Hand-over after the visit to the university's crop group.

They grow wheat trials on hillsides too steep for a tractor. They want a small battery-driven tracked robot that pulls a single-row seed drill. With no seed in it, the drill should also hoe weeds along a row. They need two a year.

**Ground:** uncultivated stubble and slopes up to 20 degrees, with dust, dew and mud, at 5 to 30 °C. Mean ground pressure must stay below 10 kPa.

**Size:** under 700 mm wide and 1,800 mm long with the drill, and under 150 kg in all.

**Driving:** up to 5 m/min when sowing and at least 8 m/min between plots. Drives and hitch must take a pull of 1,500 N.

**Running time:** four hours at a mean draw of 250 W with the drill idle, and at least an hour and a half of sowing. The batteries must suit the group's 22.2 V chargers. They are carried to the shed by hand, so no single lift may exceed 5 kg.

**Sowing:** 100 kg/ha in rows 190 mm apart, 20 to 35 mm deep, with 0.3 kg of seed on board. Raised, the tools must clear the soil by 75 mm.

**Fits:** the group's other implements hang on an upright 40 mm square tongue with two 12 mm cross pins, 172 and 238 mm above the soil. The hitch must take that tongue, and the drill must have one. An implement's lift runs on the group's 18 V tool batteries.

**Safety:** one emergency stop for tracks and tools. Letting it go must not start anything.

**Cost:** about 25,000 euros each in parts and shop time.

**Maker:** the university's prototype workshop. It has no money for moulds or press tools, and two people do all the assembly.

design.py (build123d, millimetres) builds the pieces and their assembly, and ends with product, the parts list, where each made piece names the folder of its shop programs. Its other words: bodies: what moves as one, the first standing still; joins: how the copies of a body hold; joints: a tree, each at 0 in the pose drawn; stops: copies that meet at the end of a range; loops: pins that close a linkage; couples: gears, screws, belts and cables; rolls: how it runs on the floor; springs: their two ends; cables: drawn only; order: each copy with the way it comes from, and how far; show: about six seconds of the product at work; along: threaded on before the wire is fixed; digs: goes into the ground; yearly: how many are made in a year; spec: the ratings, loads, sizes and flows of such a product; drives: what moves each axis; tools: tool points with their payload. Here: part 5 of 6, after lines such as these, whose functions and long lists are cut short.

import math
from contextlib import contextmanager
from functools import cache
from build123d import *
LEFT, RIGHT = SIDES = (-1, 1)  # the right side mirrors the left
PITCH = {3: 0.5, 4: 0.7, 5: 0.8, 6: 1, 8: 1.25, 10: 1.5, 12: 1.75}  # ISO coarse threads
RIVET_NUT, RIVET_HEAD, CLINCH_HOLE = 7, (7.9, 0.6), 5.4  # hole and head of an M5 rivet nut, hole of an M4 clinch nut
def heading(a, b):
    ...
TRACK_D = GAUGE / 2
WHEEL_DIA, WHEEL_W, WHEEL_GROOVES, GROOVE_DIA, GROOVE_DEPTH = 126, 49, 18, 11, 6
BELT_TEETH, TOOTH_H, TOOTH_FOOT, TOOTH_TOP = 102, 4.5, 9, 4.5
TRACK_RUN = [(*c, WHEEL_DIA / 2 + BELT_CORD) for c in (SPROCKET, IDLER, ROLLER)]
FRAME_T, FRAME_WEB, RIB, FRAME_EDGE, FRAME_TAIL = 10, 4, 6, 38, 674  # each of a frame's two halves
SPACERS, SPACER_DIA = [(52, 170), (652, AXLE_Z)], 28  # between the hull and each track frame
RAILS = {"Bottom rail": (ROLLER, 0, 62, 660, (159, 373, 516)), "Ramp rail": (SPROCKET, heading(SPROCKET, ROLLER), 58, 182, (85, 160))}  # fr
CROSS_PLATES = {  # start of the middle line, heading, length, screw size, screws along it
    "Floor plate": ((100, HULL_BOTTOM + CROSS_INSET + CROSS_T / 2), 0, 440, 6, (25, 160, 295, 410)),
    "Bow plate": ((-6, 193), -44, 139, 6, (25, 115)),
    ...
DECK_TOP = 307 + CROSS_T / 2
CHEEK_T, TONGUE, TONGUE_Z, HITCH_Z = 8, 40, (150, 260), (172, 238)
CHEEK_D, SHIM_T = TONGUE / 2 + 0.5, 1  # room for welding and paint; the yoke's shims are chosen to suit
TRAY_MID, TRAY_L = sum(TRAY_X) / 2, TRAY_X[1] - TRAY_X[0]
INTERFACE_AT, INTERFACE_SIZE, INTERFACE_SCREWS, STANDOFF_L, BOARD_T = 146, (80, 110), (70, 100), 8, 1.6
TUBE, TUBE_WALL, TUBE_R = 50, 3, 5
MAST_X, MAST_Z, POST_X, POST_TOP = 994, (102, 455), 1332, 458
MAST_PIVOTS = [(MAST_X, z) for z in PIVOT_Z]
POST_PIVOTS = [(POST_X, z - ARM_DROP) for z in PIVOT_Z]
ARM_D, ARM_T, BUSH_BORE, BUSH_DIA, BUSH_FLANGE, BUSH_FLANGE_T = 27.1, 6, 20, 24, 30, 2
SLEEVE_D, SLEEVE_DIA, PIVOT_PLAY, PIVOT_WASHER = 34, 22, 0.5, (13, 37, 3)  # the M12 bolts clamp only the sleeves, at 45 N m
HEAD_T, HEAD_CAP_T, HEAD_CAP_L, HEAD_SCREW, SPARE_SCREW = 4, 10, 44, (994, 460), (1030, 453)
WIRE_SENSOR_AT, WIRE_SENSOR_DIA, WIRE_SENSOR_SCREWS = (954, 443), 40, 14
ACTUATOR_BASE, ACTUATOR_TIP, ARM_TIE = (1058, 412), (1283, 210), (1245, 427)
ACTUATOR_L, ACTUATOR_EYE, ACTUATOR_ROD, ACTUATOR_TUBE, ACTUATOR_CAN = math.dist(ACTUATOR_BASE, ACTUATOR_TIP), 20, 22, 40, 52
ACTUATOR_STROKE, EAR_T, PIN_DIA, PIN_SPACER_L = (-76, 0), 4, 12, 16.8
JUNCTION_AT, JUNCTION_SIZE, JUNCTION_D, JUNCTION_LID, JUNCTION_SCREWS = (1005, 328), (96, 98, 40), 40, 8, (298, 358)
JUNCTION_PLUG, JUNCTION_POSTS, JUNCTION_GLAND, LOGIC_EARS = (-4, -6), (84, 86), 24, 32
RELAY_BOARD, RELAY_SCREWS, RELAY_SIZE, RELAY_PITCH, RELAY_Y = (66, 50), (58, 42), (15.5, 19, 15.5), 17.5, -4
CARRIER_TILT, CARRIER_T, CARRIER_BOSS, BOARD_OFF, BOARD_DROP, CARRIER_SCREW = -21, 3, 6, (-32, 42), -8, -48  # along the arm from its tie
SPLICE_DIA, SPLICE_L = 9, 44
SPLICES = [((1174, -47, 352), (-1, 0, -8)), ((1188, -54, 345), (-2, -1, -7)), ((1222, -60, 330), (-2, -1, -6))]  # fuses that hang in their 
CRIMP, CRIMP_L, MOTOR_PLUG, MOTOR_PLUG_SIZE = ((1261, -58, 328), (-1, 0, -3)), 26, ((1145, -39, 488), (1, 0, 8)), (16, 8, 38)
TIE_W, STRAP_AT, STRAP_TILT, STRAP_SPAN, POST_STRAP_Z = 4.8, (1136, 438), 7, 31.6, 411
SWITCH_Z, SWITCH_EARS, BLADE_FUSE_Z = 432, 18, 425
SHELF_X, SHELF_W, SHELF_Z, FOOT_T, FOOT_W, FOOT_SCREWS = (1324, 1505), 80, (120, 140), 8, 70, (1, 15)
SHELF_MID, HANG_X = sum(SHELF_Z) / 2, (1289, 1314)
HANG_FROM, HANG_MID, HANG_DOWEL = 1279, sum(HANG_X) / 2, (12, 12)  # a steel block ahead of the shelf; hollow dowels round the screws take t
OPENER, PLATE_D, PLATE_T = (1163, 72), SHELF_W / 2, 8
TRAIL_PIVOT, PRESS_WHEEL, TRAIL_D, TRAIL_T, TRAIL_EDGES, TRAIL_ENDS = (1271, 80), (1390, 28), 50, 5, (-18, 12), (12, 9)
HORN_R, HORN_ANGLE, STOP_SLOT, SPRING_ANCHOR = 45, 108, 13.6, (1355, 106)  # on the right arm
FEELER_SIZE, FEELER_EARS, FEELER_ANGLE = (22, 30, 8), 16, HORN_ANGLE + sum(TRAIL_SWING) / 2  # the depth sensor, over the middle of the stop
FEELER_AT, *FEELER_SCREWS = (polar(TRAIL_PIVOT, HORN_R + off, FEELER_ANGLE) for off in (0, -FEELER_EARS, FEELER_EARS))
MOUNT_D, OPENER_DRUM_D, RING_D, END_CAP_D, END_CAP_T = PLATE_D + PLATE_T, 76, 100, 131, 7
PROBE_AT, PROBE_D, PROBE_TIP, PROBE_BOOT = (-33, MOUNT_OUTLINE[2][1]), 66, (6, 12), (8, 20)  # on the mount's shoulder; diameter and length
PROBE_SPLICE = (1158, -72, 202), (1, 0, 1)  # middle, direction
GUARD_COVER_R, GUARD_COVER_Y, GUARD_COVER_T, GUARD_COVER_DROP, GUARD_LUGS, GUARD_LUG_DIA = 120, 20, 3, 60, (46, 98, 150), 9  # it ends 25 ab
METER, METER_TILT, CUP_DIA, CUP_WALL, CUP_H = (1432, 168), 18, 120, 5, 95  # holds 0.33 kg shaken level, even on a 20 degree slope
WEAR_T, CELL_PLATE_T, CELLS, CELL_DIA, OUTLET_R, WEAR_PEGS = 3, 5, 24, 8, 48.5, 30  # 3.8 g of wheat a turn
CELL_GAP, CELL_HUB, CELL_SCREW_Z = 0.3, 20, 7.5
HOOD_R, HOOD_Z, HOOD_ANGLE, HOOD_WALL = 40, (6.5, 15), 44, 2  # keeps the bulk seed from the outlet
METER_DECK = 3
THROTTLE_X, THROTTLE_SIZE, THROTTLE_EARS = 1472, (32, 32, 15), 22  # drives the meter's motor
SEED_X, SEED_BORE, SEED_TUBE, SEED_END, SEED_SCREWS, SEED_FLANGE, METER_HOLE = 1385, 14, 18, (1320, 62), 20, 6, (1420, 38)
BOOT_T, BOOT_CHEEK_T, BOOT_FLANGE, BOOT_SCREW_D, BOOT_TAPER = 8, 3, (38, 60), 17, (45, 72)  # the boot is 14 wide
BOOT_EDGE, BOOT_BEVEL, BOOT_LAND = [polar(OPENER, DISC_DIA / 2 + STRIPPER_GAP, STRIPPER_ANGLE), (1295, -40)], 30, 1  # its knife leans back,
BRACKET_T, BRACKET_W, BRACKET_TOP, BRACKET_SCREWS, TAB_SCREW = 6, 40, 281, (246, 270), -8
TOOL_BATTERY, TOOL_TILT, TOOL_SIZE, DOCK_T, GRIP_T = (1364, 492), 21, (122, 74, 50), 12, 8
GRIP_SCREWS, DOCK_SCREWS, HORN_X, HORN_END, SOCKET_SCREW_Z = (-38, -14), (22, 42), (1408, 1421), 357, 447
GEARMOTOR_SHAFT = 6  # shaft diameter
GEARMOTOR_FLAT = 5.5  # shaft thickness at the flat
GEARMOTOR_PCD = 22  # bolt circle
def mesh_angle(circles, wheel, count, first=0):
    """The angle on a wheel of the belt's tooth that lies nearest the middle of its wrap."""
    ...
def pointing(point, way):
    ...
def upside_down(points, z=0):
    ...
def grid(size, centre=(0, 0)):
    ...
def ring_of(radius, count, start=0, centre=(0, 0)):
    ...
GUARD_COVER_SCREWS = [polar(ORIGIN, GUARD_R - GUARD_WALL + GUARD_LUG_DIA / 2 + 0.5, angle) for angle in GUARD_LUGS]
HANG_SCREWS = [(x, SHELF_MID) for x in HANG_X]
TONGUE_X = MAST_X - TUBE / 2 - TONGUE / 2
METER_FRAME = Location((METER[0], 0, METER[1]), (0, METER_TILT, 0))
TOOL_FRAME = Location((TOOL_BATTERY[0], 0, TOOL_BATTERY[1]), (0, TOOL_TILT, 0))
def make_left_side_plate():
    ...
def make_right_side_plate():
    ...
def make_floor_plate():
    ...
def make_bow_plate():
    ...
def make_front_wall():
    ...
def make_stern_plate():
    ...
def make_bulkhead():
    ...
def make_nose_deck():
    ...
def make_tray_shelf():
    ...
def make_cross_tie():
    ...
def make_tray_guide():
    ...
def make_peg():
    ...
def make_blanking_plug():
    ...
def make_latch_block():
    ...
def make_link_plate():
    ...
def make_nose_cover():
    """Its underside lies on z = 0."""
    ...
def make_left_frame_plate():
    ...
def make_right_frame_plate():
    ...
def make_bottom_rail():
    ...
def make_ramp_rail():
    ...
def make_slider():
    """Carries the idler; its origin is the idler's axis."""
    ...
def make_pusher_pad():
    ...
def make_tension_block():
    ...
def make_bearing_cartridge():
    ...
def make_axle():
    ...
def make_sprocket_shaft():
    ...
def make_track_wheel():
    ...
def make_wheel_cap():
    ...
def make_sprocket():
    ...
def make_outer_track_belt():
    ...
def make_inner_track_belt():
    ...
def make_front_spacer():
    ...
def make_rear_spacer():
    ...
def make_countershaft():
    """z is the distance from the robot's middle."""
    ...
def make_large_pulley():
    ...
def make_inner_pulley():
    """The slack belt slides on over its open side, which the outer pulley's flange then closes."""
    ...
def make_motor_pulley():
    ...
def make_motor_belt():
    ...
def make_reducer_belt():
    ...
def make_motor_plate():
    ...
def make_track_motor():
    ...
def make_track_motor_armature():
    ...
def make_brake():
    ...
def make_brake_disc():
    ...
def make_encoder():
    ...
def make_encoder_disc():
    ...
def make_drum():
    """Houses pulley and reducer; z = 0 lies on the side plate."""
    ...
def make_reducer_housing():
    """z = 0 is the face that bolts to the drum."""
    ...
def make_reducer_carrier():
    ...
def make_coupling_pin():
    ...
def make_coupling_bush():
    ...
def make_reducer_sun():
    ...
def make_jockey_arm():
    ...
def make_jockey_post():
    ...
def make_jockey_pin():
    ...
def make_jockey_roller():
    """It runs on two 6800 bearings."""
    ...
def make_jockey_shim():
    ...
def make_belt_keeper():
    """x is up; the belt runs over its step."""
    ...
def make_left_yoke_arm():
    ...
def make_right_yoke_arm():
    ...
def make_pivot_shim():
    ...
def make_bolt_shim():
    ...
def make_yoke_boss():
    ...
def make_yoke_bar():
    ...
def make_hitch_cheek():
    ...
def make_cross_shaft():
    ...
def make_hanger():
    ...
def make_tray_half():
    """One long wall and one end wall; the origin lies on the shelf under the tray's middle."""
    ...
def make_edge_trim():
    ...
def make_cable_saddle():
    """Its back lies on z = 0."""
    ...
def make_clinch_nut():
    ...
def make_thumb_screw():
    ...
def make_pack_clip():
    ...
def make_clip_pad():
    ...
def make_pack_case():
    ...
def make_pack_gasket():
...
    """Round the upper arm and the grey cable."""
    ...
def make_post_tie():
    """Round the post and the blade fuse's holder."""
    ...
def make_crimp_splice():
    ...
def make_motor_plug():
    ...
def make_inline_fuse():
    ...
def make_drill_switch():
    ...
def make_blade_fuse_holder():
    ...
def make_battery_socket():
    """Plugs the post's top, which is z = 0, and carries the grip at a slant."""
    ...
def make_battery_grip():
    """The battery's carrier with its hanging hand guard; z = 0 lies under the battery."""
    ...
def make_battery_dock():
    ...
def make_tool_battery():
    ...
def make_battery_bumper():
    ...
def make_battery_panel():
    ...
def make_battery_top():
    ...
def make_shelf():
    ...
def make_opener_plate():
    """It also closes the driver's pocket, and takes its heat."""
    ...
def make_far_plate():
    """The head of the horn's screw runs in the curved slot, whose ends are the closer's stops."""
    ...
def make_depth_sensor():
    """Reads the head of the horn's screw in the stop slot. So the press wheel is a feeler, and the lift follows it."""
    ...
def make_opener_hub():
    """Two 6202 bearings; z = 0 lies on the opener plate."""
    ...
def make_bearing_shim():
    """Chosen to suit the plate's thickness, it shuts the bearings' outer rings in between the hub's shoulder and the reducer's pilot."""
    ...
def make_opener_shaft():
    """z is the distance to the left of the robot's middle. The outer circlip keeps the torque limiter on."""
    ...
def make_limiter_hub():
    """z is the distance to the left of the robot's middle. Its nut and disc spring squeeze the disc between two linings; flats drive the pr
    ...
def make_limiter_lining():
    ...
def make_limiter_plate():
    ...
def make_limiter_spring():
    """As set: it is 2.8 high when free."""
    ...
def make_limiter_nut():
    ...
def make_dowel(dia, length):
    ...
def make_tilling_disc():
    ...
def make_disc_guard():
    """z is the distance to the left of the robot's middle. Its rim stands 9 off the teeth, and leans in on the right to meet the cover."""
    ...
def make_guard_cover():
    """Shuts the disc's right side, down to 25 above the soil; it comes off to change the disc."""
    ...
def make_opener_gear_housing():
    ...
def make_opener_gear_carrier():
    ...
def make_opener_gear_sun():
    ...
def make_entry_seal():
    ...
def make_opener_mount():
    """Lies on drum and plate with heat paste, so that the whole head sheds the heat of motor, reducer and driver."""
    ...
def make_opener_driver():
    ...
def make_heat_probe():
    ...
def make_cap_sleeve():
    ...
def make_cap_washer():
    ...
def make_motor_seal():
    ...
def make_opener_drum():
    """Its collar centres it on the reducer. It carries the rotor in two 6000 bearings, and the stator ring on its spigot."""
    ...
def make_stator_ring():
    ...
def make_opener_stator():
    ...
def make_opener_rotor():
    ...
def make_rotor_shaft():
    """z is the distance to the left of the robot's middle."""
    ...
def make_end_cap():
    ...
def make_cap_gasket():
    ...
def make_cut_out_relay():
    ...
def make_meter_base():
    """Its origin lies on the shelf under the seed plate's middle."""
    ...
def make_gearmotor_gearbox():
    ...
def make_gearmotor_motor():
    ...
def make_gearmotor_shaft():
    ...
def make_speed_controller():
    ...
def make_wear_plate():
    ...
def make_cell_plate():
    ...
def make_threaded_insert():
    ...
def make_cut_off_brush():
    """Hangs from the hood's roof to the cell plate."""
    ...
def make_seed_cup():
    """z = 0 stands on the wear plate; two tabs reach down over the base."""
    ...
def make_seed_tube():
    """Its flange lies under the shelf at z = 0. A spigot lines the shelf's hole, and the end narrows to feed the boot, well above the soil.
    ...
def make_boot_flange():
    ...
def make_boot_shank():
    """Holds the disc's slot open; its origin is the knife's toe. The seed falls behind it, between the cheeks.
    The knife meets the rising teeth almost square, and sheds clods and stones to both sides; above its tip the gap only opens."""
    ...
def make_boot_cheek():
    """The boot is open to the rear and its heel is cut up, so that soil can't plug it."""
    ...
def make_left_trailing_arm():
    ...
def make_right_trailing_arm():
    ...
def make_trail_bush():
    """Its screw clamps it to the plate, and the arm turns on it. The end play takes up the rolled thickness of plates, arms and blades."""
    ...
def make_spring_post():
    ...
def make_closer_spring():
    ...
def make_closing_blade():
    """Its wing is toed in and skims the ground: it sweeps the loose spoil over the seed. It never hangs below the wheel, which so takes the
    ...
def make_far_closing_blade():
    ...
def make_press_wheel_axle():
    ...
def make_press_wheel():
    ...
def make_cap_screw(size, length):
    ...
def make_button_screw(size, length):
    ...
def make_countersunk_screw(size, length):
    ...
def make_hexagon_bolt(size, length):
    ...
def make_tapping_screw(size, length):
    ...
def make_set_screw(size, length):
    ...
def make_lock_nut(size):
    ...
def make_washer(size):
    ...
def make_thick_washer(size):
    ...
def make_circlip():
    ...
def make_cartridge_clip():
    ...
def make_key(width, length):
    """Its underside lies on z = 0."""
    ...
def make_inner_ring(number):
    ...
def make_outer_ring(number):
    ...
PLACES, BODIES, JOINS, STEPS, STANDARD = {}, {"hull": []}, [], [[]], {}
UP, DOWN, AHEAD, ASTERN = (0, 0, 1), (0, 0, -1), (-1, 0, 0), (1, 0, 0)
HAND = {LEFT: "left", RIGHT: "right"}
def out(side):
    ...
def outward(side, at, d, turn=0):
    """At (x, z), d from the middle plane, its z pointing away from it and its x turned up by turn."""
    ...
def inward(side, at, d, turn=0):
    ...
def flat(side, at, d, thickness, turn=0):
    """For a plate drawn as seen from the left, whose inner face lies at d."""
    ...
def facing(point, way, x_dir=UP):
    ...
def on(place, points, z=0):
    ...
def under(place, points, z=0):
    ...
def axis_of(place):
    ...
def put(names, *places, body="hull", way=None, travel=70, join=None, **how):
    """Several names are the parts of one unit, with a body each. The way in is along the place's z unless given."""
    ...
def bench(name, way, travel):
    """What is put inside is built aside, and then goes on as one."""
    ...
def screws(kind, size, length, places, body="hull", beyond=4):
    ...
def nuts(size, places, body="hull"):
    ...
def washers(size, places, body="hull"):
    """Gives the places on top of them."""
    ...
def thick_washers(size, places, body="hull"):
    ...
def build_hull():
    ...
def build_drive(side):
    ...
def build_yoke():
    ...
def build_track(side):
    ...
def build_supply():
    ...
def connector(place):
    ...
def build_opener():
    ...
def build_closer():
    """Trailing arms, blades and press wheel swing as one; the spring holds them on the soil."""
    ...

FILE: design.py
def build_post():
    """Post, shelf, opener, closer, seed meter and tool battery."""
    post = put("Post", Pos(POST_X, 0), body="post")
    foot = put("Post foot", Pos(POST_X, 0, SHELF_Z[1]), body="post", way=DOWN, join=(post, "weld"))
    hanger = put("Opener block", outward(LEFT, (HANG_MID, SHELF_MID), 0), body="post", way=DOWN, join=(foot, "weld"))
    put("Hollow dowel", *[outward(side, p, PLATE_D - HANG_DOWEL[1] / 2) for p in HANG_SCREWS for side in SIDES], body="post", travel=15, join=(hanger, "press"))
    put("Pivot sleeve", *[outward(LEFT, p, 0) for p in POST_PIVOTS], body="post", join=(post, "press"))
    put("Rivet nut", *[facing((POST_X + TUBE / 2, 0, z), ASTERN) for z in BRACKET_SCREWS], body="post", travel=20, join=(post, "crimp"))
    put("Shelf", Pos(SHELF_X[0], 0, SHELF_MID), body="post", way=DOWN)
    screws("Cap screw", 6, 30, upside_down([(POST_X + x, 0) for x in FOOT_SCREWS], SHELF_Z[0]), "post")
    put("Seed tube", Pos(SEED_X, 0, SHELF_Z[0]), body="post", way=DOWN)
    with bench("seed meter", axis_of(METER_FRAME), 60):
        put("Meter base", Pos(METER[0], 0, SHELF_Z[1]), body="post")
        put(("Meter gearbox", "Meter motor", "Meter motor shaft"), METER_MOTOR_FRAME, body=("post", "post", "seed plate"), way=axis_of(METER_FRAME * Rot(X=180)))
        screws("Button screw", 3, 6, on(METER_FRAME, ring_of(GEARMOTOR_PCD / 2, 4, 45)), "post")
        put("Wear plate", METER_FRAME, body="post")
        cells, cup = METER_FRAME * Pos(Z=WEAR_T + CELL_GAP) * Rot(Z=90), METER_FRAME * Pos(Z=WEAR_T)
        hub = put("Cell plate", cells, body="seed plate")
        put("Threaded insert", cells * facing((CELL_HUB / 2 - 0.4, 0, CELL_SCREW_Z), ASTERN), body="seed plate", travel=8, join=(hub, "press"))  # melted in
        screws("Set screw", 3, 8, [cells * facing((GEARMOTOR_FLAT - GEARMOTOR_SHAFT / 2 + 8, 0, CELL_SCREW_Z), ASTERN)], "seed plate")
    screws("Button screw", 5, 20, washers(5, [facing((POST_X + TUBE / 2 + BRACKET_T, 0, z), ASTERN) for z in BRACKET_SCREWS], "post"), "post")
    with bench("seed cup", axis_of(METER_FRAME), 40):  # after the bracket's screws, which it hides
        hood = put("Seed cup", cup, body="post")
        put("Cut off brush", cup * Rot(Z=183 - HOOD_ANGLE / 2), body="post", way=axis_of(METER_FRAME * Rot(X=180)), join=(hood, "glue"))
    screws("Tapping screw", 2.9, 13, [METER_FRAME * pointing((0, side * (CUP_DIA / 2 + 3.5), TAB_SCREW), out(side)) for side in SIDES], "post")
    throttle, = upside_down([(THROTTLE_X, 0)], SHELF_Z[0])
    put("Speed controller", throttle, body="post")
    screws("Tapping screw", 4.2, 13, on(throttle, ring_of(THROTTLE_EARS, 2), 3), "post")
    screws("Tapping screw", 4.2, 38, upside_down(ring_of(SEED_SCREWS, 2, 90, (SEED_X, 0)), SHELF_Z[0] - SEED_FLANGE), "post")
    with bench("boot", AHEAD, 70):
        flange = Pos(HANG_MID, 0, SHELF_Z[0] - BOOT_T)
        shank = put("Boot shank", outward(LEFT, BOOT_EDGE[1], 0), body="post")
        put("Boot flange", flange, body="post", join=(shank, "weld"))
        for side in SIDES:
            put("Boot cheek", flat(side, BOOT_EDGE[1], BOOT_T / 2, BOOT_CHEEK_T), body="post", way=out(side), join=(shank, "weld"))
    screws("Button screw", 8, 20, under(flange, ring_of(BOOT_SCREW_D, 2, 90)), "post")
    with bench("opener", out(LEFT), 90):
        build_opener()
    with bench("far plate", out(RIGHT), 70):
        put("Far plate", flat(RIGHT, TRAIL_PIVOT, PLATE_D, PLATE_T), body="post")
        put("Spring post", outward(RIGHT, SPRING_ANCHOR, MOUNT_D), body="post")
        screws("Cap screw", 8, 20, [inward(RIGHT, SPRING_ANCHOR, PLATE_D)], "post")
        put("Depth sensor", FEELER_FRAME, body="post")
        screws("Button screw", 3, 10, on(FEELER_FRAME, ring_of(FEELER_EARS, 2), 3), "post")
    screws("Button screw", 8, 30, thick_washers(8, [outward(side, p, MOUNT_D) for p in HANG_SCREWS for side in SIDES], "post"), "post")
    build_closer()
    cover = flat(RIGHT, OPENER, GUARD_COVER_Y, GUARD_COVER_T)
    put("Guard cover", cover, body="post", way=DOWN, travel=260)
    screws("Tapping screw", 2.9, 13, under(cover, GUARD_COVER_SCREWS), "post")
    switch = facing((POST_X - TUBE / 2, 0, SWITCH_Z), AHEAD, out(RIGHT))
    put("Drill switch", switch, body="post")
    screws("Cap screw", 3, 8, on(switch, ring_of(SWITCH_EARS, 2), 3), "post")
    fuse = facing((POST_X + TUBE / 2, 0, BLADE_FUSE_Z), ASTERN)
    put("Blade fuse holder", fuse, body="post")
    screws("Cap screw", 3, 8, [fuse * Pos(Z=3)], "post")
    put("Battery socket", Pos(POST_X, 0, POST_TOP), body="post")
    screws("Tapping screw", 4.2, 16, [facing((POST_X + TUBE / 2, 0, SOCKET_SCREW_Z), ASTERN)], "post")
    put("Battery grip", TOOL_FRAME, body="post")
    screws("Tapping screw", 4.2, 16, on(TOOL_FRAME, [(x, 0) for x in GRIP_SCREWS], -DOCK_T - 4), "post")
    put(("Battery dock", "Tool battery", "Battery top", "Battery bumper", "Battery panel"), TOOL_FRAME, body="post")  # the battery slides off its dock for charging
    put(("Battery bumper", "Battery panel"), TOOL_FRAME * Rot(Z=180), body="post")
    STEPS[-1][-2]["put"] += STEPS[-1].pop()["put"]
    screws("Button screw", 4, 16, under(TOOL_FRAME, [(x, 0) for x in DOCK_SCREWS], -DOCK_T - GRIP_T), "post")


def build_drill():
    mast = put("Mast", Pos(MAST_X, 0))
    put("Mast tongue", Pos(TONGUE_X, 0), way=AHEAD, join=(mast, "weld"))
    put("Mast cap", Pos(MAST_X, 0, MAST_Z[1]), join=(mast, "weld"))
    ear = ACTUATOR_EYE / 2 + 0.3
    put("Actuator ear", *[flat(side, ACTUATOR_BASE, ear, EAR_T) for side in SIDES], way=ASTERN, join=(mast, "weld"))
    put("Pivot sleeve", *[outward(LEFT, p, 0) for p in MAST_PIVOTS], join=(mast, "press"))
    put("Rivet nut", *[outward(LEFT, (MAST_X, z), TUBE / 2) for z in JUNCTION_SCREWS], travel=20, join=(mast, "crimp"))
    put(("Actuator gearbox", "Actuator tube", "Actuator motor", "Actuator rod"), ACTUATOR_FRAME, body=("actuator", "actuator", "actuator", "actuator rod"))
    screws("Hexagon bolt", 8, 40, [outward(LEFT, ACTUATOR_BASE, ear + EAR_T)])
    nuts(8, [outward(RIGHT, ACTUATOR_BASE, ear + EAR_T)])
    put("Cross pin", inward(LEFT, ACTUATOR_TIP, ARM_D), body="lower arms")
    put("Pin spacer", *[outward(side, ACTUATOR_TIP, ARM_D - PIN_SPACER_L) for side in SIDES], body="lower arms")
    with bench("post", (0.99, 0, -0.14), 400):
        build_post()
    for side in SIDES:
        for level, name in enumerate(("lower", "upper")):
            with bench(f"{HAND[side]} {name} arm", out(side), 20):
                arm = put(f"{name.title()} arm", flat(side, MAST_PIVOTS[level], ARM_D, ARM_T), body=f"{name} arms")
                put("Arm bush", *[outward(side, pivots[level], ARM_D) for pivots in (MAST_PIVOTS, POST_PIVOTS)], body=f"{name} arms", way=out(-side), join=(arm, "press"))
        if side == LEFT:
            put("Cross pin", inward(LEFT, ARM_TIE, ARM_D), body="upper arms")
    put("Wire eye", WIRE_EYE, body="lower arms", travel=20)
    screws("Button screw", 6, 16, [WIRE_EYE * Pos(Z=1), outward(RIGHT, ACTUATOR_TIP, ARM_D + ARM_T)], "lower arms")
    screws("Button screw", 6, 16, [outward(RIGHT, ARM_TIE, ARM_D + ARM_T)], "upper arms")
    with bench("head plate", out(LEFT), 20):
        put("Head plate", flat(LEFT, MAST_PIVOTS[1], SLEEVE_D, HEAD_T))
        put("Height sensor", outward(LEFT, WIRE_SENSOR_AT, SLEEVE_D + HEAD_T))
        screws("Button screw", 3, 10, [inward(LEFT, p, SLEEVE_D) for p in ring_of(WIRE_SENSOR_SCREWS, 2, 90, WIRE_SENSOR_AT)])
    put("Head plate", flat(RIGHT, MAST_PIVOTS[1], SLEEVE_D, HEAD_T), way=out(RIGHT))
    screws("Button screw", 4, 12, [outward(side, HEAD_SCREW, SLEEVE_D + HEAD_T) for side in SIDES])
    screws("Button screw", 4, 5, washers(4, [outward(LEFT, SPARE_SCREW, SLEEVE_D + HEAD_T)]))
    for pivot, body in ((MAST_PIVOTS[0], "hull"), (POST_PIVOTS[0], "post"), (POST_PIVOTS[1], "post")):
        head, nut = washers(12, [outward(side, pivot, SLEEVE_D) for side in SIDES], body)
        screws("Hexagon bolt", 12, 90, [head], body)
        nuts(12, [nut], body)
    screws("Hexagon bolt", 12, 95, [outward(LEFT, MAST_PIVOTS[1], SLEEVE_D + HEAD_T)])
    nuts(12, [outward(RIGHT, MAST_PIVOTS[1], SLEEVE_D + HEAD_T)])
    put("Board carrier", CARRIER_FRAME, body="upper arms")
    screws("Button screw", 6, 20, washers(6, [CARRIER_FRAME * Pos(Z=CARRIER_T)], "upper arms"), "upper arms")
    screws("Button screw", 4, 10, washers(4, [CARRIER_FRAME * Pos(CARRIER_SCREW, 0, CARRIER_T)], "upper arms"), "upper arms")
    for k, place in enumerate(on(CARRIER_FRAME, BOARD_PLACES, CARRIER_T + CARRIER_BOSS)):
        with bench(f"relay board {k + 1}", out(LEFT), 20):
            board = put("Relay board", place, body="upper arms")
            put("Relay", *on(place, [(n * RELAY_PITCH, RELAY_Y) for n in (-1, 0, 1)], BOARD_T), body="upper arms", join=(board, "solder"))
        screws("Tapping screw", 2.9, 9.5, on(place, grid(RELAY_SCREWS), BOARD_T), "upper arms")
        put("Cable tie", CARRIER_FRAME * Pos(BOARD_OFF[k], 0), body="upper arms", join=("Board carrier-1", "tie"), in_place="tied")
    put("Inline fuse", *[pointing(*splice) * Pos(Z=-SPLICE_L / 2) for splice in SPLICES], body="upper arms", way=out(LEFT), travel=30)  # they hang in their wires
    put("Crimp splice", pointing(*CRIMP) * Pos(Z=-CRIMP_L / 2), body="upper arms", way=out(LEFT), travel=30)
    put("Probe splice", pointing(*PROBE_SPLICE) * Pos(Z=-CRIMP_L / 2), body="post", way=out(LEFT), travel=30)
    put("Motor plug", PLUG_FRAME, body="upper arms", way=out(LEFT), travel=30)
    put("Arm tie", STRAP_FRAME, body="upper arms", join=("Upper arm-1", "tie"), in_place="tied")
    put("Post tie", facing((POST_X, 0, POST_STRAP_Z), ASTERN), body="post", join=("Post-1", "tie"), in_place="tied")
    put("Junction spacer", *[outward(LEFT, (MAST_X, z), TUBE / 2 + RIVET_HEAD[1]) for z in JUNCTION_SCREWS])
    box = outward(LEFT, JUNCTION_AT, JUNCTION_D)
    with bench("junction box", out(LEFT), 30):
        put("Junction box", box)
        for way in SIDES:
            put("Grommet", box * facing((JUNCTION_GLAND, way * JUNCTION_SIZE[1] / 2, JUNCTION_SIZE[2] / 2), out(way)))
            STEPS[-1][-2]["put"] += STEPS[-1].pop()["put"]  # the box is bought with its grommets in
        logic = box * facing((JUNCTION_SIZE[0] / 2, 0, JUNCTION_SIZE[2] / 2), ASTERN, out(RIGHT))
        put("Drill controller", logic)
        screws("Tapping screw", 2.9, 9.5, on(logic, ring_of(LOGIC_EARS, 2), 3))
    screws("Cap screw", 5, 35, washers(5, [outward(LEFT, (MAST_X, z), JUNCTION_D + 3) for z in JUNCTION_SCREWS]))
    put("Junction lid", box * Pos(Z=JUNCTION_SIZE[2]))
    screws("Tapping screw", 2.9, 16, on(box, grid(JUNCTION_POSTS), JUNCTION_SIZE[2] + JUNCTION_LID - 3))
    connector(box * Pos(*JUNCTION_PLUG, JUNCTION_SIZE[2] + JUNCTION_LID))


TRACK_TURNS = [(mesh_angle(TRACK_RUN, k, BELT_TEETH) + 10) % (360 / WHEEL_GROOVES) - 10 for k in range(3)]  # the wheels' grooves lie on the belts' teeth
TRAY_HALVES = [Location((TRAY_MID, 0, DECK_TOP), (0, 0, turn)) for turn in (180, 0)]
ACTUATOR_FRAME = Location((ACTUATOR_BASE[0], 0, ACTUATOR_BASE[1]), (0, 90 - heading(ACTUATOR_BASE, ACTUATOR_TIP), 0)) * Rot(Z=180)
METER_MOTOR_FRAME = METER_FRAME * Pos(Z=-METER_DECK) * Rot(Z=90)
CARRIER_FRAME = outward(LEFT, ARM_TIE, ARM_D + ARM_T, CARRIER_TILT)
STRAP_FRAME = outward(LEFT, STRAP_AT, ARM_D + ARM_T, STRAP_TILT)
PLUG_FRAME = facing(*MOTOR_PLUG, out(RIGHT)) * Rot(Z=90)
WIRE_EYE = outward(LEFT, ACTUATOR_TIP, ARM_D + ARM_T, heading(ACTUATOR_TIP, WIRE_SENSOR_AT))
FEELER_FRAME = inward(RIGHT, FEELER_AT, PLATE_D, FEELER_ANGLE)
PROBE_FOOT = Vector(OPENER[0] + PROBE_AT[0], -PROBE_D, OPENER[1] + PROBE_AT[1])

build_hull()
for side in SIDES:
    build_drive(side)
build_yoke()
for side in SIDES:
    with bench(f"{HAND[side]} track", out(side), 120):
        build_track(side)
    screws("Cap screw", 10, 40, thick_washers(10, [outward(side, p, TRACK_D + FRAME_T) for p in SPACERS]))
build_supply()
with bench("drill", ASTERN, 120):
    build_drill()
screws("Hexagon bolt", 12, 75, [outward(LEFT, (TONGUE_X, z), CHEEK_D + CHEEK_T) for z in HITCH_Z])  # hitch pins: their nuts are only snug
nuts(12, [outward(RIGHT, (TONGUE_X, z), CHEEK_D + CHEEK_T) for z in HITCH_Z])


if __name__ == "__main__":
    assembly = Compound(children=[
        *[place * make_floor_plate() for place in PLACES["Floor plate"]],  # Floor plate
        *[place * make_motor_driver() for place in PLACES["Motor driver"]],  # Motor driver
        *[place * make_left_side_plate() for place in PLACES["Left side plate"]],  # Left side plate
        *[place * make_countershaft() for place in PLACES["Countershaft"]],  # Countershaft
        *[place * make_circlip() for place in PLACES["Circlip"]],  # Circlip
        *[place * make_brake() for place in PLACES["Brake"]],  # Brake
        *[place * make_brake_disc() for place in PLACES["Brake disc"]],  # Brake disc
        *[place * make_encoder() for place in PLACES["Encoder"]],  # Encoder
        *[place * make_encoder_disc() for place in PLACES["Encoder disc"]],  # Encoder disc
        *[place * make_front_spacer() for place in PLACES["Front spacer"]],  # Front spacer
        *[place * make_tray_guide() for place in PLACES["Tray guide"]],  # Tray guide
        *[place * make_blanking_plug() for place in PLACES["Blanking plug"]],  # Blanking plug
        *[place * make_latch_block() for place in PLACES["Latch block"]],  # Latch block
        *[place * make_link_plate() for place in PLACES["Link plate"]],  # Link plate
        *[place * make_bow_plate() for place in PLACES["Bow plate"]],  # Bow plate
        *[place * make_front_wall() for place in PLACES["Front wall"]],  # Front wall
        *[place * make_stern_plate() for place in PLACES["Stern plate"]],  # Stern plate
        *[place * make_cross_tie() for place in PLACES["Cross tie"]],  # Cross tie
        *[place * make_bulkhead() for place in PLACES["Bulkhead"]],  # Bulkhead
        *[place * make_box_lug() for place in PLACES["Box lug"]],  # Box lug
        *[place * make_nose_deck() for place in PLACES["Nose deck"]],  # Nose deck
        *[place * make_controller() for place in PLACES["Controller"]],  # Controller
        *[place * make_board_spacer() for place in PLACES["Board spacer"]],  # Board spacer
        *[place * make_interface_board() for place in PLACES["Interface board"]],  # Interface board
        *[place * make_tray_shelf() for place in PLACES["Tray shelf"]],  # Tray shelf
        *[place * make_tray_half() for place in PLACES["Tray half"]],  # Tray half
        *[place * make_clinch_nut() for place in PLACES["Clinch nut"]],  # Clinch nut
        *[place * make_cable_saddle() for place in PLACES["Cable saddle"]],  # Cable saddle
        *[place * make_edge_trim() for place in PLACES["Edge trim"]],  # Edge trim
        *[place * make_right_side_plate() for place in PLACES["Right side plate"]],  # Right side plate
        *[place * make_peg() for place in PLACES["Peg"]],  # Peg
        *[place * make_track_motor() for place in PLACES["Track motor"]],  # Track motor
        *[place * make_track_motor_armature() for place in PLACES["Track motor armature"]],  # Track motor armature
        *[place * make_motor_plate() for place in PLACES["Motor plate"]],  # Motor plate
        *[place * make_motor_pulley() for place in PLACES["Motor pulley"]],  # Motor pulley
        *[place * make_inner_pulley() for place in PLACES["Inner pulley"]],  # Inner pulley
        *[place * make_large_pulley() for place in PLACES["Large pulley"]],  # Large pulley
        *[place * make_reducer_housing() for place in PLACES["Reducer housing"]],  # Reducer housing
        *[place * make_reducer_carrier() for place in PLACES["Reducer carrier"]],  # Reducer carrier
        *[place * make_reducer_sun() for place in PLACES["Reducer sun"]],  # Reducer sun
        *[place * make_drum() for place in PLACES["Drum"]],  # Drum
        *[place * make_coupling_bush() for place in PLACES["Coupling bush"]],  # Coupling bush
        *[place * make_coupling_pin() for place in PLACES["Coupling pin"]],  # Coupling pin
        *[place * make_reducer_belt() for place in PLACES["Reducer belt"]],  # Reducer belt
        *[place * make_motor_belt() for place in PLACES["Motor belt"]],  # Motor belt
        *[place * make_belt_keeper() for place in PLACES["Belt keeper"]],  # Belt keeper
        *[place * make_jockey_post() for place in PLACES["Jockey post"]],  # Jockey post
        *[place * make_jockey_pin() for place in PLACES["Jockey pin"]],  # Jockey pin
        *[place * make_jockey_roller() for place in PLACES["Jockey roller"]],  # Jockey roller
        *[place * make_jockey_shim() for place in PLACES["Jockey shim"]],  # Jockey shim
        *[place * make_jockey_arm() for place in PLACES["Jockey arm"]],  # Jockey arm
        *[place * make_yoke_bar() for place in PLACES["Yoke bar"]],  # Yoke bar
        *[place * make_left_yoke_arm() for place in PLACES["Left yoke arm"]],  # Left yoke arm
        *[place * make_yoke_boss() for place in PLACES["Yoke boss"]],  # Yoke boss
        *[place * make_hitch_cheek() for place in PLACES["Hitch cheek"]],  # Hitch cheek
        *[place * make_right_yoke_arm() for place in PLACES["Right yoke arm"]],  # Right yoke arm
        *[place * make_pivot_shim() for place in PLACES["Pivot shim"]],  # Pivot shim
        *[place * make_bolt_shim() for place in PLACES["Bolt shim"]],  # Bolt shim
        *[place * make_cross_shaft() for place in PLACES["Cross shaft"]],  # Cross shaft
        *[place * make_hanger() for place in PLACES["Hanger"]],  # Hanger
        *[place * make_rear_spacer() for place in PLACES["Rear spacer"]],  # Rear spacer
        *[place * make_left_frame_plate() for place in PLACES["Left frame plate"]],  # Left frame plate
        *[place * make_right_frame_plate() for place in PLACES["Right frame plate"]],  # Right frame plate
        *[place * make_tension_block() for place in PLACES["Tension block"]],  # Tension block
        *[place * make_slider() for place in PLACES["Slider"]],  # Slider
        *[place * make_pusher_pad() for place in PLACES["Pusher pad"]],  # Pusher pad
        *[place * make_bottom_rail() for place in PLACES["Bottom rail"]],  # Bottom rail
        *[place * make_ramp_rail() for place in PLACES["Ramp rail"]],  # Ramp rail
        *[place * make_bearing_cartridge() for place in PLACES["Bearing cartridge"]],  # Bearing cartridge
        *[place * make_cartridge_clip() for place in PLACES["Cartridge clip"]],  # Cartridge clip
        *[place * make_sprocket_shaft() for place in PLACES["Sprocket shaft"]],  # Sprocket shaft
        *[place * make_sprocket() for place in PLACES["Sprocket"]],  # Sprocket
        *[place * make_axle() for place in PLACES["Axle"]],  # Axle
        *[place * make_track_wheel() for place in PLACES["Track wheel"]],  # Track wheel
        *[place * make_wheel_cap() for place in PLACES["Wheel cap"]],  # Wheel cap
        *[place * make_inner_track_belt() for place in PLACES["Inner track belt"]],  # Inner track belt
        *[place * make_outer_track_belt() for place in PLACES["Outer track belt"]],  # Outer track belt
        *[place * make_pack_case() for place in PLACES["Pack case"]],  # Pack case
        *[place * make_traction_battery() for place in PLACES["Traction battery"]],  # Traction battery
        *[place * make_protection_board() for place in PLACES["Protection board"]],  # Protection board
        *[place * make_pack_gasket() for place in PLACES["Pack gasket"]],  # Pack gasket
        *[place * make_pack_lid() for place in PLACES["Pack lid"]],  # Pack lid
        *[place * make_terminal_gasket() for place in PLACES["Terminal gasket"]],  # Terminal gasket
        *[place * make_pack_fuse() for place in PLACES["Pack fuse"]],  # Pack fuse
        *[place * make_pack_socket() for place in PLACES["Pack socket"]],  # Pack socket
        *[place * make_pack_handle() for place in PLACES["Pack handle"]],  # Pack handle
        *[place * make_pack_plug() for place in PLACES["Pack plug"]],  # Pack plug
        *[place * make_pack_clip() for place in PLACES["Pack clip"]],  # Pack clip
        *[place * make_clip_pad() for place in PLACES["Clip pad"]],  # Clip pad
        *[place * make_thumb_screw() for place in PLACES["Thumb screw"]],  # Thumb screw
        *[place * make_power_box() for place in PLACES["Power box"]],  # Power box
        *[place * make_contactor() for place in PLACES["Contactor"]],  # Contactor
        *[place * make_current_sensor() for place in PLACES["Current sensor"]],  # Current sensor
        *[place * make_main_fuse() for place in PLACES["Main fuse"]],  # Main fuse
        *[place * make_stop_button() for place in PLACES["Stop button"]],  # Stop button
        *[place * make_stop_button_head() for place in PLACES["Stop button head"]],  # Stop button head
        *[place * make_panel_nut() for place in PLACES["Panel nut"]],  # Panel nut
        *[place * make_reset_button() for place in PLACES["Reset button"]],  # Reset button
        *[place * make_isolator() for place in PLACES["Isolator"]],  # Isolator
        *[place * make_power_box_cover() for place in PLACES["Power box cover"]],  # Power box cover
        *[place * make_connector_socket() for place in PLACES["Connector socket"]],  # Connector socket
        *[place * make_connector_plug() for place in PLACES["Connector plug"]],  # Connector plug
        *[place * make_nose_cover() for place in PLACES["Nose cover"]],  # Nose cover
        *[place * make_nose_socket() for place in PLACES["Nose socket"]],  # Nose socket
        *[place * make_socket_cap() for place in PLACES["Socket cap"]],  # Socket cap
        *[place * make_aerial() for place in PLACES["Aerial"]],  # Aerial
        *[place * make_mast() for place in PLACES["Mast"]],  # Mast
        *[place * make_mast_tongue() for place in PLACES["Mast tongue"]],  # Mast tongue
        *[place * make_mast_cap() for place in PLACES["Mast cap"]],  # Mast cap
        *[place * make_actuator_ear() for place in PLACES["Actuator ear"]],  # Actuator ear
        *[place * make_pivot_sleeve() for place in PLACES["Pivot sleeve"]],  # Pivot sleeve
        *[place * make_rivet_nut() for place in PLACES["Rivet nut"]],  # Rivet nut
        *[place * make_actuator_gearbox() for place in PLACES["Actuator gearbox"]],  # Actuator gearbox
        *[place * make_actuator_tube() for place in PLACES["Actuator tube"]],  # Actuator tube
        *[place * make_actuator_motor() for place in PLACES["Actuator motor"]],  # Actuator motor
        *[place * make_actuator_rod() for place in PLACES["Actuator rod"]],  # Actuator rod
        *[place * make_cross_pin() for place in PLACES["Cross pin"]],  # Cross pin
        *[place * make_pin_spacer() for place in PLACES["Pin spacer"]],  # Pin spacer
        *[place * make_post() for place in PLACES["Post"]],  # Post
        *[place * make_post_foot() for place in PLACES["Post foot"]],  # Post foot
        *[place * make_opener_block() for place in PLACES["Opener block"]],  # Opener block
        *[place * make_hollow_dowel() for place in PLACES["Hollow dowel"]],  # Hollow dowel
        *[place * make_shelf() for place in PLACES["Shelf"]],  # Shelf
        *[place * make_seed_tube() for place in PLACES["Seed tube"]],  # Seed tube
        *[place * make_meter_base() for place in PLACES["Meter base"]],  # Meter base
        *[place * make_gearmotor_gearbox() for place in PLACES["Meter gearbox"]],  # Meter gearbox
        *[place * make_gearmotor_motor() for place in PLACES["Meter motor"]],  # Meter motor
        *[place * make_gearmotor_shaft() for place in PLACES["Meter motor shaft"]],  # Meter motor shaft
        *[place * make_wear_plate() for place in PLACES["Wear plate"]],  # Wear plate
        *[place * make_cell_plate() for place in PLACES["Cell plate"]],  # Cell plate
        *[place * make_threaded_insert() for place in PLACES["Threaded insert"]],  # Threaded insert
        *[place * make_seed_cup() for place in PLACES["Seed cup"]],  # Seed cup
        *[place * make_cut_off_brush() for place in PLACES["Cut off brush"]],  # Cut off brush
        *[place * make_speed_controller() for place in PLACES["Speed controller"]],  # Speed controller
        *[place * make_boot_shank() for place in PLACES["Boot shank"]],  # Boot shank
        *[place * make_boot_flange() for place in PLACES["Boot flange"]],  # Boot flange
        *[place * make_boot_cheek() for place in PLACES["Boot cheek"]],  # Boot cheek
        *[place * make_opener_hub() for place in PLACES["Opener hub"]],  # Opener hub
        *[place * make_opener_shaft() for place in PLACES["Opener shaft"]],  # Opener shaft
        *[place * make_opener_plate() for place in PLACES["Opener plate"]],  # Opener plate
        *[place * make_opener_gear_housing() for place in PLACES["Opener gear housing"]],  # Opener gear housing
        *[place * make_opener_gear_carrier() for place in PLACES["Opener gear carrier"]],  # Opener gear carrier
        *[place * make_opener_gear_sun() for place in PLACES["Opener gear sun"]],  # Opener gear sun
        *[place * make_disc_guard() for place in PLACES["Disc guard"]],  # Disc guard

        *[place * make_guard_cover() for place in PLACES["Guard cover"]],  # Guard cover
        *[place * make_bearing_shim() for place in PLACES["Bearing shim"]],  # Bearing shim
        *[place * make_limiter_hub() for place in PLACES["Limiter hub"]],  # Limiter hub
        *[place * make_limiter_lining() for place in PLACES["Limiter lining"]],  # Limiter lining
        *[place * make_limiter_plate() for place in PLACES["Limiter plate"]],  # Limiter plate
        *[place * make_limiter_spring() for place in PLACES["Limiter spring"]],  # Limiter spring
        *[place * make_limiter_nut() for place in PLACES["Limiter nut"]],  # Limiter nut
        *[place * make_tilling_disc() for place in PLACES["Tilling disc"]],  # Tilling disc
        *[place * make_opener_driver() for place in PLACES["Opener driver"]],  # Opener driver
        *[place * make_opener_mount() for place in PLACES["Opener mount"]],  # Opener mount
        *[place * make_entry_seal() for place in PLACES["Entry seal"]],  # Entry seal
        *[place * make_heat_probe() for place in PLACES["Heat probe"]],  # Heat probe
        *[place * make_opener_drum() for place in PLACES["Opener drum"]],  # Opener drum
        *[place * make_motor_seal() for place in PLACES["Motor seal"]],  # Motor seal
        *[place * make_stator_ring() for place in PLACES["Stator ring"]],  # Stator ring
        *[place * make_opener_stator() for place in PLACES["Opener stator"]],  # Opener stator
        *[place * make_rotor_shaft() for place in PLACES["Rotor shaft"]],  # Rotor shaft
        *[place * make_opener_rotor() for place in PLACES["Opener rotor"]],  # Opener rotor
        *[place * make_cap_gasket() for place in PLACES["Cap gasket"]],  # Cap gasket
        *[place * make_end_cap() for place in PLACES["End cap"]],  # End cap
        *[place * make_cap_sleeve() for place in PLACES["Cap sleeve"]],  # Cap sleeve
        *[place * make_cap_washer() for place in PLACES["Cap washer"]],  # Cap washer
        *[place * make_cut_out_relay() for place in PLACES["Cut out relay"]],  # Cut out relay
        *[place * make_far_plate() for place in PLACES["Far plate"]],  # Far plate
        *[place * make_depth_sensor() for place in PLACES["Depth sensor"]],  # Depth sensor
        *[place * make_spring_post() for place in PLACES["Spring post"]],  # Spring post
        *[place * make_trail_bush() for place in PLACES["Trail bush"]],  # Trail bush
        *[place * make_left_trailing_arm() for place in PLACES["Left trailing arm"]],  # Left trailing arm
        *[place * make_closing_blade() for place in PLACES["Closing blade"]],  # Closing blade
        *[place * make_press_wheel_axle() for place in PLACES["Press wheel axle"]],  # Press wheel axle
        *[place * make_press_wheel() for place in PLACES["Press wheel"]],  # Press wheel
        *[place * make_right_trailing_arm() for place in PLACES["Right trailing arm"]],  # Right trailing arm
        *[place * make_far_closing_blade() for place in PLACES["Far closing blade"]],  # Far closing blade
        *[place * make_closer_spring() for place in PLACES["Closer spring"]],  # Closer spring
        *[place * make_drill_switch() for place in PLACES["Drill switch"]],  # Drill switch
        *[place * make_blade_fuse_holder() for place in PLACES["Blade fuse holder"]],  # Blade fuse holder
        *[place * make_battery_socket() for place in PLACES["Battery socket"]],  # Battery socket
        *[place * make_battery_grip() for place in PLACES["Battery grip"]],  # Battery grip
        *[place * make_battery_dock() for place in PLACES["Battery dock"]],  # Battery dock
        *[place * make_tool_battery() for place in PLACES["Tool battery"]],  # Tool battery
        *[place * make_battery_top() for place in PLACES["Battery top"]],  # Battery top
        *[place * make_battery_bumper() for place in PLACES["Battery bumper"]],  # Battery bumper
        *[place * make_battery_panel() for place in PLACES["Battery panel"]],  # Battery panel
        *[place * make_lower_arm() for place in PLACES["Lower arm"]],  # Lower arm
        *[place * make_arm_bush() for place in PLACES["Arm bush"]],  # Arm bush
        *[place * make_upper_arm() for place in PLACES["Upper arm"]],  # Upper arm
        *[place * make_wire_eye() for place in PLACES["Wire eye"]],  # Wire eye
        *[place * make_head_plate() for place in PLACES["Head plate"]],  # Head plate
        *[place * make_height_sensor() for place in PLACES["Height sensor"]],  # Height sensor
        *[place * make_board_carrier() for place in PLACES["Board carrier"]],  # Board carrier
        *[place * make_relay_board() for place in PLACES["Relay board"]],  # Relay board
        *[place * make_relay() for place in PLACES["Relay"]],  # Relay
        *[place * make_cable_tie() for place in PLACES["Cable tie"]],  # Cable tie
        *[place * make_inline_fuse() for place in PLACES["Inline fuse"]],  # Inline fuse
        *[place * make_crimp_splice() for place in PLACES["Crimp splice"]],  # Crimp splice
        *[place * make_crimp_splice() for place in PLACES["Probe splice"]],  # Probe splice
        *[place * make_motor_plug() for place in PLACES["Motor plug"]],  # Motor plug
        *[place * make_arm_tie() for place in PLACES["Arm tie"]],  # Arm tie
        *[place * make_post_tie() for place in PLACES["Post tie"]],  # Post tie
        *[place * make_junction_spacer() for place in PLACES["Junction spacer"]],  # Junction spacer
        *[place * make_junction_box() for place in PLACES["Junction box"]],  # Junction box
        *[place * make_rubber_grommet_grommet() for place in PLACES["Grommet"]],  # Grommet
        *[place * make_drill_controller() for place in PLACES["Drill controller"]],  # Drill controller
        *[place * make_junction_lid() for place in PLACES["Junction lid"]],  # Junction lid
        *[place * make_inner_ring(6000) for place in PLACES["Bearing 6000 inner ring"]],  # Bearing 6000 inner ring
        *[place * make_outer_ring(6000) for place in PLACES["Bearing 6000 outer ring"]],  # Bearing 6000 outer ring
        *[place * make_inner_ring(6202) for place in PLACES["Bearing 6202 inner ring"]],  # Bearing 6202 inner ring
        *[place * make_outer_ring(6202) for place in PLACES["Bearing 6202 outer ring"]],  # Bearing 6202 outer ring
        *[place * make_inner_ring(6204) for place in PLACES["Bearing 6204 inner ring"]],  # Bearing 6204 inner ring
        *[place * make_outer_ring(6204) for place in PLACES["Bearing 6204 outer ring"]],  # Bearing 6204 outer ring
        *[place * make_inner_ring(6800) for place in PLACES["Bearing 6800 inner ring"]],  # Bearing 6800 inner ring
        *[place * make_outer_ring(6800) for place in PLACES["Bearing 6800 outer ring"]],  # Bearing 6800 outer ring
        *[place * make_button_screw(10, 25) for place in PLACES["Button screw M10x25"]],  # Button screw M10x25
        *[place * make_button_screw(3, 10) for place in PLACES["Button screw M3x10"]],  # Button screw M3x10
        *[place * make_button_screw(3, 6) for place in PLACES["Button screw M3x6"]],  # Button screw M3x6
        *[place * make_button_screw(4, 10) for place in PLACES["Button screw M4x10"]],  # Button screw M4x10
        *[place * make_button_screw(4, 12) for place in PLACES["Button screw M4x12"]],  # Button screw M4x12
        *[place * make_button_screw(4, 14) for place in PLACES["Button screw M4x14"]],  # Button screw M4x14
        *[place * make_button_screw(4, 16) for place in PLACES["Button screw M4x16"]],  # Button screw M4x16
        *[place * make_button_screw(4, 5) for place in PLACES["Button screw M4x5"]],  # Button screw M4x5
        *[place * make_button_screw(5, 12) for place in PLACES["Button screw M5x12"]],  # Button screw M5x12
        *[place * make_button_screw(5, 16) for place in PLACES["Button screw M5x16"]],  # Button screw M5x16
        *[place * make_button_screw(5, 20) for place in PLACES["Button screw M5x20"]],  # Button screw M5x20
        *[place * make_button_screw(5, 25) for place in PLACES["Button screw M5x25"]],  # Button screw M5x25
        *[place * make_button_screw(6, 12) for place in PLACES["Button screw M6x12"]],  # Button screw M6x12
        *[place * make_button_screw(6, 16) for place in PLACES["Button screw M6x16"]],  # Button screw M6x16
        *[place * make_button_screw(6, 20) for place in PLACES["Button screw M6x20"]],  # Button screw M6x20
        *[place * make_button_screw(6, 30) for place in PLACES["Button screw M6x30"]],  # Button screw M6x30
        *[place * make_button_screw(8, 16) for place in PLACES["Button screw M8x16"]],  # Button screw M8x16
        *[place * make_button_screw(8, 20) for place in PLACES["Button screw M8x20"]],  # Button screw M8x20
        *[place * make_button_screw(8, 30) for place in PLACES["Button screw M8x30"]],  # Button screw M8x30
        *[place * make_cap_screw(10, 25) for place in PLACES["Cap screw M10x25"]],  # Cap screw M10x25
        *[place * make_cap_screw(10, 40) for place in PLACES["Cap screw M10x40"]],  # Cap screw M10x40
        *[place * make_cap_screw(3, 16) for place in PLACES["Cap screw M3x16"]],  # Cap screw M3x16
        *[place * make_cap_screw(3, 8) for place in PLACES["Cap screw M3x8"]],  # Cap screw M3x8
        *[place * make_cap_screw(4, 12) for place in PLACES["Cap screw M4x12"]],  # Cap screw M4x12
        *[place * make_cap_screw(4, 16) for place in PLACES["Cap screw M4x16"]],  # Cap screw M4x16
        *[place * make_cap_screw(4, 50) for place in PLACES["Cap screw M4x50"]],  # Cap screw M4x50
        *[place * make_cap_screw(5, 20) for place in PLACES["Cap screw M5x20"]],  # Cap screw M5x20
        *[place * make_cap_screw(5, 35) for place in PLACES["Cap screw M5x35"]],  # Cap screw M5x35
        *[place * make_cap_screw(5, 95) for place in PLACES["Cap screw M5x95"]],  # Cap screw M5x95
        *[place * make_cap_screw(6, 16) for place in PLACES["Cap screw M6x16"]],  # Cap screw M6x16
        *[place * make_cap_screw(6, 30) for place in PLACES["Cap screw M6x30"]],  # Cap screw M6x30
        *[place * make_cap_screw(6, 60) for place in PLACES["Cap screw M6x60"]],  # Cap screw M6x60
        *[place * make_cap_screw(8, 16) for place in PLACES["Cap screw M8x16"]],  # Cap screw M8x16
        *[place * make_cap_screw(8, 20) for place in PLACES["Cap screw M8x20"]],  # Cap screw M8x20
        *[place * make_cap_screw(8, 55) for place in PLACES["Cap screw M8x55"]],  # Cap screw M8x55
        *[place * make_countersunk_screw(4, 12) for place in PLACES["Countersunk screw M4x12"]],  # Countersunk screw M4x12
        *[place * make_countersunk_screw(4, 25) for place in PLACES["Countersunk screw M4x25"]],  # Countersunk screw M4x25
        *[place * make_countersunk_screw(5, 16) for place in PLACES["Countersunk screw M5x16"]],  # Countersunk screw M5x16
        *[place * make_dowel(4, 12) for place in PLACES["Dowel 4x12"]],  # Dowel 4x12
        *[place * make_dowel(6, 20) for place in PLACES["Dowel 6x20"]],  # Dowel 6x20
        *[place * make_hexagon_bolt(12, 75) for place in PLACES["Hexagon bolt M12x75"]],  # Hexagon bolt M12x75
        *[place * make_hexagon_bolt(12, 90) for place in PLACES["Hexagon bolt M12x90"]],  # Hexagon bolt M12x90
        *[place * make_hexagon_bolt(12, 95) for place in PLACES["Hexagon bolt M12x95"]],  # Hexagon bolt M12x95
        *[place * make_hexagon_bolt(6, 40) for place in PLACES["Hexagon bolt M6x40"]],  # Hexagon bolt M6x40
        *[place * make_hexagon_bolt(8, 30) for place in PLACES["Hexagon bolt M8x30"]],  # Hexagon bolt M8x30
        *[place * make_hexagon_bolt(8, 40) for place in PLACES["Hexagon bolt M8x40"]],  # Hexagon bolt M8x40
        *[place * make_key(5, 16) for place in PLACES["Key 5x16"]],  # Key 5x16
        *[place * make_key(5, 18) for place in PLACES["Key 5x18"]],  # Key 5x18
        *[place * make_key(5, 25) for place in PLACES["Key 5x25"]],  # Key 5x25
        *[place * make_key(5, 32) for place in PLACES["Key 5x32"]],  # Key 5x32
        *[place * make_lock_nut(12) for place in PLACES["Lock nut M12"]],  # Lock nut M12
        *[place * make_lock_nut(4) for place in PLACES["Lock nut M4"]],  # Lock nut M4
        *[place * make_lock_nut(6) for place in PLACES["Lock nut M6"]],  # Lock nut M6
        *[place * make_lock_nut(8) for place in PLACES["Lock nut M8"]],  # Lock nut M8
        *[place * make_set_screw(3, 4) for place in PLACES["Set screw M3x4"]],  # Set screw M3x4
        *[place * make_set_screw(3, 8) for place in PLACES["Set screw M3x8"]],  # Set screw M3x8
        *[place * make_set_screw(4, 6) for place in PLACES["Set screw M4x6"]],  # Set screw M4x6
        *[place * make_tapping_screw(2.9, 13) for place in PLACES["Tapping screw 2.9x13"]],  # Tapping screw 2.9x13
        *[place * make_tapping_screw(2.9, 16) for place in PLACES["Tapping screw 2.9x16"]],  # Tapping screw 2.9x16
        *[place * make_tapping_screw(2.9, 19) for place in PLACES["Tapping screw 2.9x19"]],  # Tapping screw 2.9x19
        *[place * make_tapping_screw(2.9, 9.5) for place in PLACES["Tapping screw 2.9x9.5"]],  # Tapping screw 2.9x9.5
        *[place * make_tapping_screw(4.2, 13) for place in PLACES["Tapping screw 4.2x13"]],  # Tapping screw 4.2x13
        *[place * make_tapping_screw(4.2, 16) for place in PLACES["Tapping screw 4.2x16"]],  # Tapping screw 4.2x16
        *[place * make_tapping_screw(4.2, 25) for place in PLACES["Tapping screw 4.2x25"]],  # Tapping screw 4.2x25
        *[place * make_tapping_screw(4.2, 38) for place in PLACES["Tapping screw 4.2x38"]],  # Tapping screw 4.2x38
        *[place * make_thick_washer(10) for place in PLACES["Thick washer M10"]],  # Thick washer M10
        *[place * make_thick_washer(8) for place in PLACES["Thick washer M8"]],  # Thick washer M8
        *[place * make_washer(12) for place in PLACES["Washer M12"]],  # Washer M12
        *[place * make_washer(4) for place in PLACES["Washer M4"]],  # Washer M4
        *[place * make_washer(5) for place in PLACES["Washer M5"]],  # Washer M5
        *[place * make_washer(6) for place in PLACES["Washer M6"]],  # Washer M6
        *[place * make_washer(8) for place in PLACES["Washer M8"]],  # Washer M8
    ])


def made(material, finish, *names):
    return {name: {"folder": name.lower().replace(" ", "_"), "material": material, "finish": finish} for name in names}


def bought(what, material, finish, grams, **more):
    return {"bought": what, "material": material, "finish": finish, "grams": grams, **more}


def threads(size, points, z0, z1, male=False, pitch=None):
    return [{"male": male, "d": size, "pitch": pitch or PITCH[size], "from": [*p, z0], "to": [*p, z1]} for p in points]


ALUMINIUM, STEEL, SHAFT_STEEL = "aluminium 6061-T6", "mild steel S235", "steel C45"
HULL_GREY, FRAME_GREY, BLACK, PURPLE, WHITE, LIME = "#6b6c78 paint", "#3c3c46 paint", "#1b1c22 paint", "#8a2a78 plastic", "#f1f1ee plastic", "#cfdc3c plastic"
MOTOR_NAME = "brushed DC motor 24 V 250 W, 2750 rpm, 0.87 N m, 80 x 108"
BRAKE_NAME = "spring-applied brake 4 N m, 24 V, bore 14, with flange"
ENCODER_NAME = "hollow-shaft incremental encoder 500 pulses, 5 V, bore 12"
REDUCER_NAME = "sealed single-stage cycloidal reducer 25:1, 120 N m, 116 x 54, output flange, input shaft in its own bearings"
GEAR_NAME = "sealed single-stage planetary reducer 10:1, 25 N m rated, 50 N m in a jam, 94 % efficient, 80 x 29 with pilot 40, hollow output 14"
LIMITER_NAME = "friction torque limiter 58 x 29, body 40, keyed bore 15, self-locking nut, 10 to 40 N m, set to 30"
FRAMELESS_NAME = "frameless torque motor 85 x 13, bore 51, 1.4 N m, 0.25 N m per root watt when hot, 18 V winding, Hall sensors, thermistor"
ACTUATOR_NAME = "electric linear actuator 18 V, 2000 N, 12 mm/s, stroke 76, self-locking, end switches"
METER_NAME = "brushless planetary gear motor 28 mm, 24 V, 60 rpm, 0.6 N m, Hall sensors"
STOP_NAME = "latching mushroom emergency stop switch, M22, low 40 mm head, two break contacts 10 A"
CONNECTOR_NAME = "circular connector pair MIL-DTL-5015 shell 24, insert 24-11 with three 46 A and six 23 A poles, flange socket and plug"
PLUG_NAME = "keyed two-pole battery connector pair 90 A, flange socket and plug"
JUNCTION_NAME = "junction box 96 x 98 x 48 with terminal strip and two cable grommets"
TOOL_NAME = "cordless tool battery 18 V 4 Ah with protection circuit, thermistor and latching dock"
TRACK_NAME = "endless toothed rubber track belt 50 wide, 2290 long on its steel cords, 44 lugs"

PIECES = {
    **made(ALUMINIUM, HULL_GREY, "Left side plate", "Right side plate", "Latch block", "Link plate", "Blanking plug"),
    **made(ALUMINIUM, FRAME_GREY, "Left frame plate", "Right frame plate", *CROSS_PLATES),
    **made(ALUMINIUM, "aluminium", "Cross tie", "Peg", "Box lug", "Sprocket", "Track wheel", "Bearing cartridge", "Jockey post", "Belt keeper", "Opener hub", "Junction spacer", "Pin spacer", "Motor plate"),
    **made("aluminium 6063-T6", "aluminium", "Shelf"),
    **made(ALUMINIUM, "#a9a8b0 paint", "Drum"),
    **made(ALUMINIUM, "#2a2429 paint", "Wheel cap"),
    **made(ALUMINIUM, "#8a2a78 paint", "Opener plate", "Opener drum"),
    **made(ALUMINIUM, "#f1f1ee paint", "Stator ring", "Opener mount"),
    **made(ALUMINIUM, BLACK, "Far plate"),
    **made("aluminium 5052-H32", "aluminium", "Tray half"),
    **made("aluminium 5052-H32", BLACK, "Pack clip", "Guard cover"),
    **made("steel DC01", "#1c2230 paint", "Nose cover"),
    **made(STEEL, "#8b8590 paint", "Left yoke arm", "Right yoke arm", "Yoke boss", "Yoke bar", "Hitch cheek", "Hanger"),
    **made(STEEL, "#352f31 paint", "Mast", "Mast tongue", "Mast cap", "Actuator ear", "Post", "Post foot", "Opener block", "Boot flange", "Lower arm", "Upper arm", "Left trailing arm", "Right trailing arm", "Jockey arm"),
    **made(STEEL, BLACK, "Head plate"),
    **made(STEEL, FRAME_GREY, "Slider"),
    **made(STEEL, "#6d5d55 paint", "Tension block", "Pusher pad"),
    **made(SHAFT_STEEL, "zinc steel", "Axle", "Sprocket shaft", "Countershaft", "Opener shaft", "Rotor shaft", "Pivot sleeve", "Cross pin", "Press wheel axle", "Jockey pin", "Cross shaft", "Front spacer", "Rear spacer", "Spring post"),
    **made("wear steel 450 HB", "blackened steel", "Tilling disc"),
    **made("wear steel 450 HB", "#352f31 paint", "Closing blade", "Far closing blade", "Boot shank", "Boot cheek"),
    **made("spring steel", "zinc steel", "Closer spring"),
    **made("foam", "black rubber", "Pack gasket", "Terminal gasket", "Clip pad", "Cap gasket"),
    **made("rubber EPDM", "black rubber", "Motor seal", "Entry seal"),
    **made("phosphor bronze", "bronze", "Arm bush", "Trail bush"),
    **made("HDPE", "#8d8586 plastic", *RAILS),
    **made("acetal (POM)", WHITE, "Jockey roller", "Tray guide"),
    **made("acetal (POM)", "#2f9463 plastic", "Wear plate"),
    **made("PETG", "#e6cf4a plastic", "Pack case"),
    **made("PA12", "#e6cf4a plastic", "Pack lid"),
    **made("PA12", "#6e1b52 plastic", "Power box"),
    **made("PA12", PURPLE, "End cap"),
    **made("PA12", WHITE, "Power box cover", "Meter base", "Seed cup"),
    **made("PETG", "#1b1c22 plastic", "Board carrier"),
    **made("PA12", "#1b1c22 plastic", "Disc guard", "Seed tube", "Battery socket"),
    **made("PA12", LIME, "Battery grip"),
    **made("PA12", "#8fd6ae plastic", "Cell plate"),
    **made("FR4", "#1d4fa0 plastic", "Relay board"),
    **made("FR4", "green plastic", "Interface board"),
    "Outer track belt": bought(TRACK_NAME + ", outer", "rubber", "#9a9390 rubber", 1400, flexible=True),
    "Inner track belt": bought(TRACK_NAME + ", inner", "rubber", "#9a9390 rubber", 1400, flexible=True),
    "Motor belt": bought("timing belt HTD 5M, 15 wide, 450 long", "rubber", "black rubber", 23, flexible=True),
    "Reducer belt": bought("timing belt HTD 5M, 15 wide, 775 long", "rubber", "black rubber", 40, flexible=True),
    "Large pulley": bought("hubless flanged timing pulley HTD 5M, 60 teeth, 20 wide, keyed bore 15", "aluminium 6061", FRAME_GREY, 270),
    "Inner pulley": bought("hubless timing pulley with one flange HTD 5M, 60 teeth, 20 wide, keyed bore 15", "aluminium 6061", FRAME_GREY, 265),
    "Jockey shim": bought("shim ring 10 x 16 x 0.5, steel, DIN 988", "steel", "steel", 0.5),
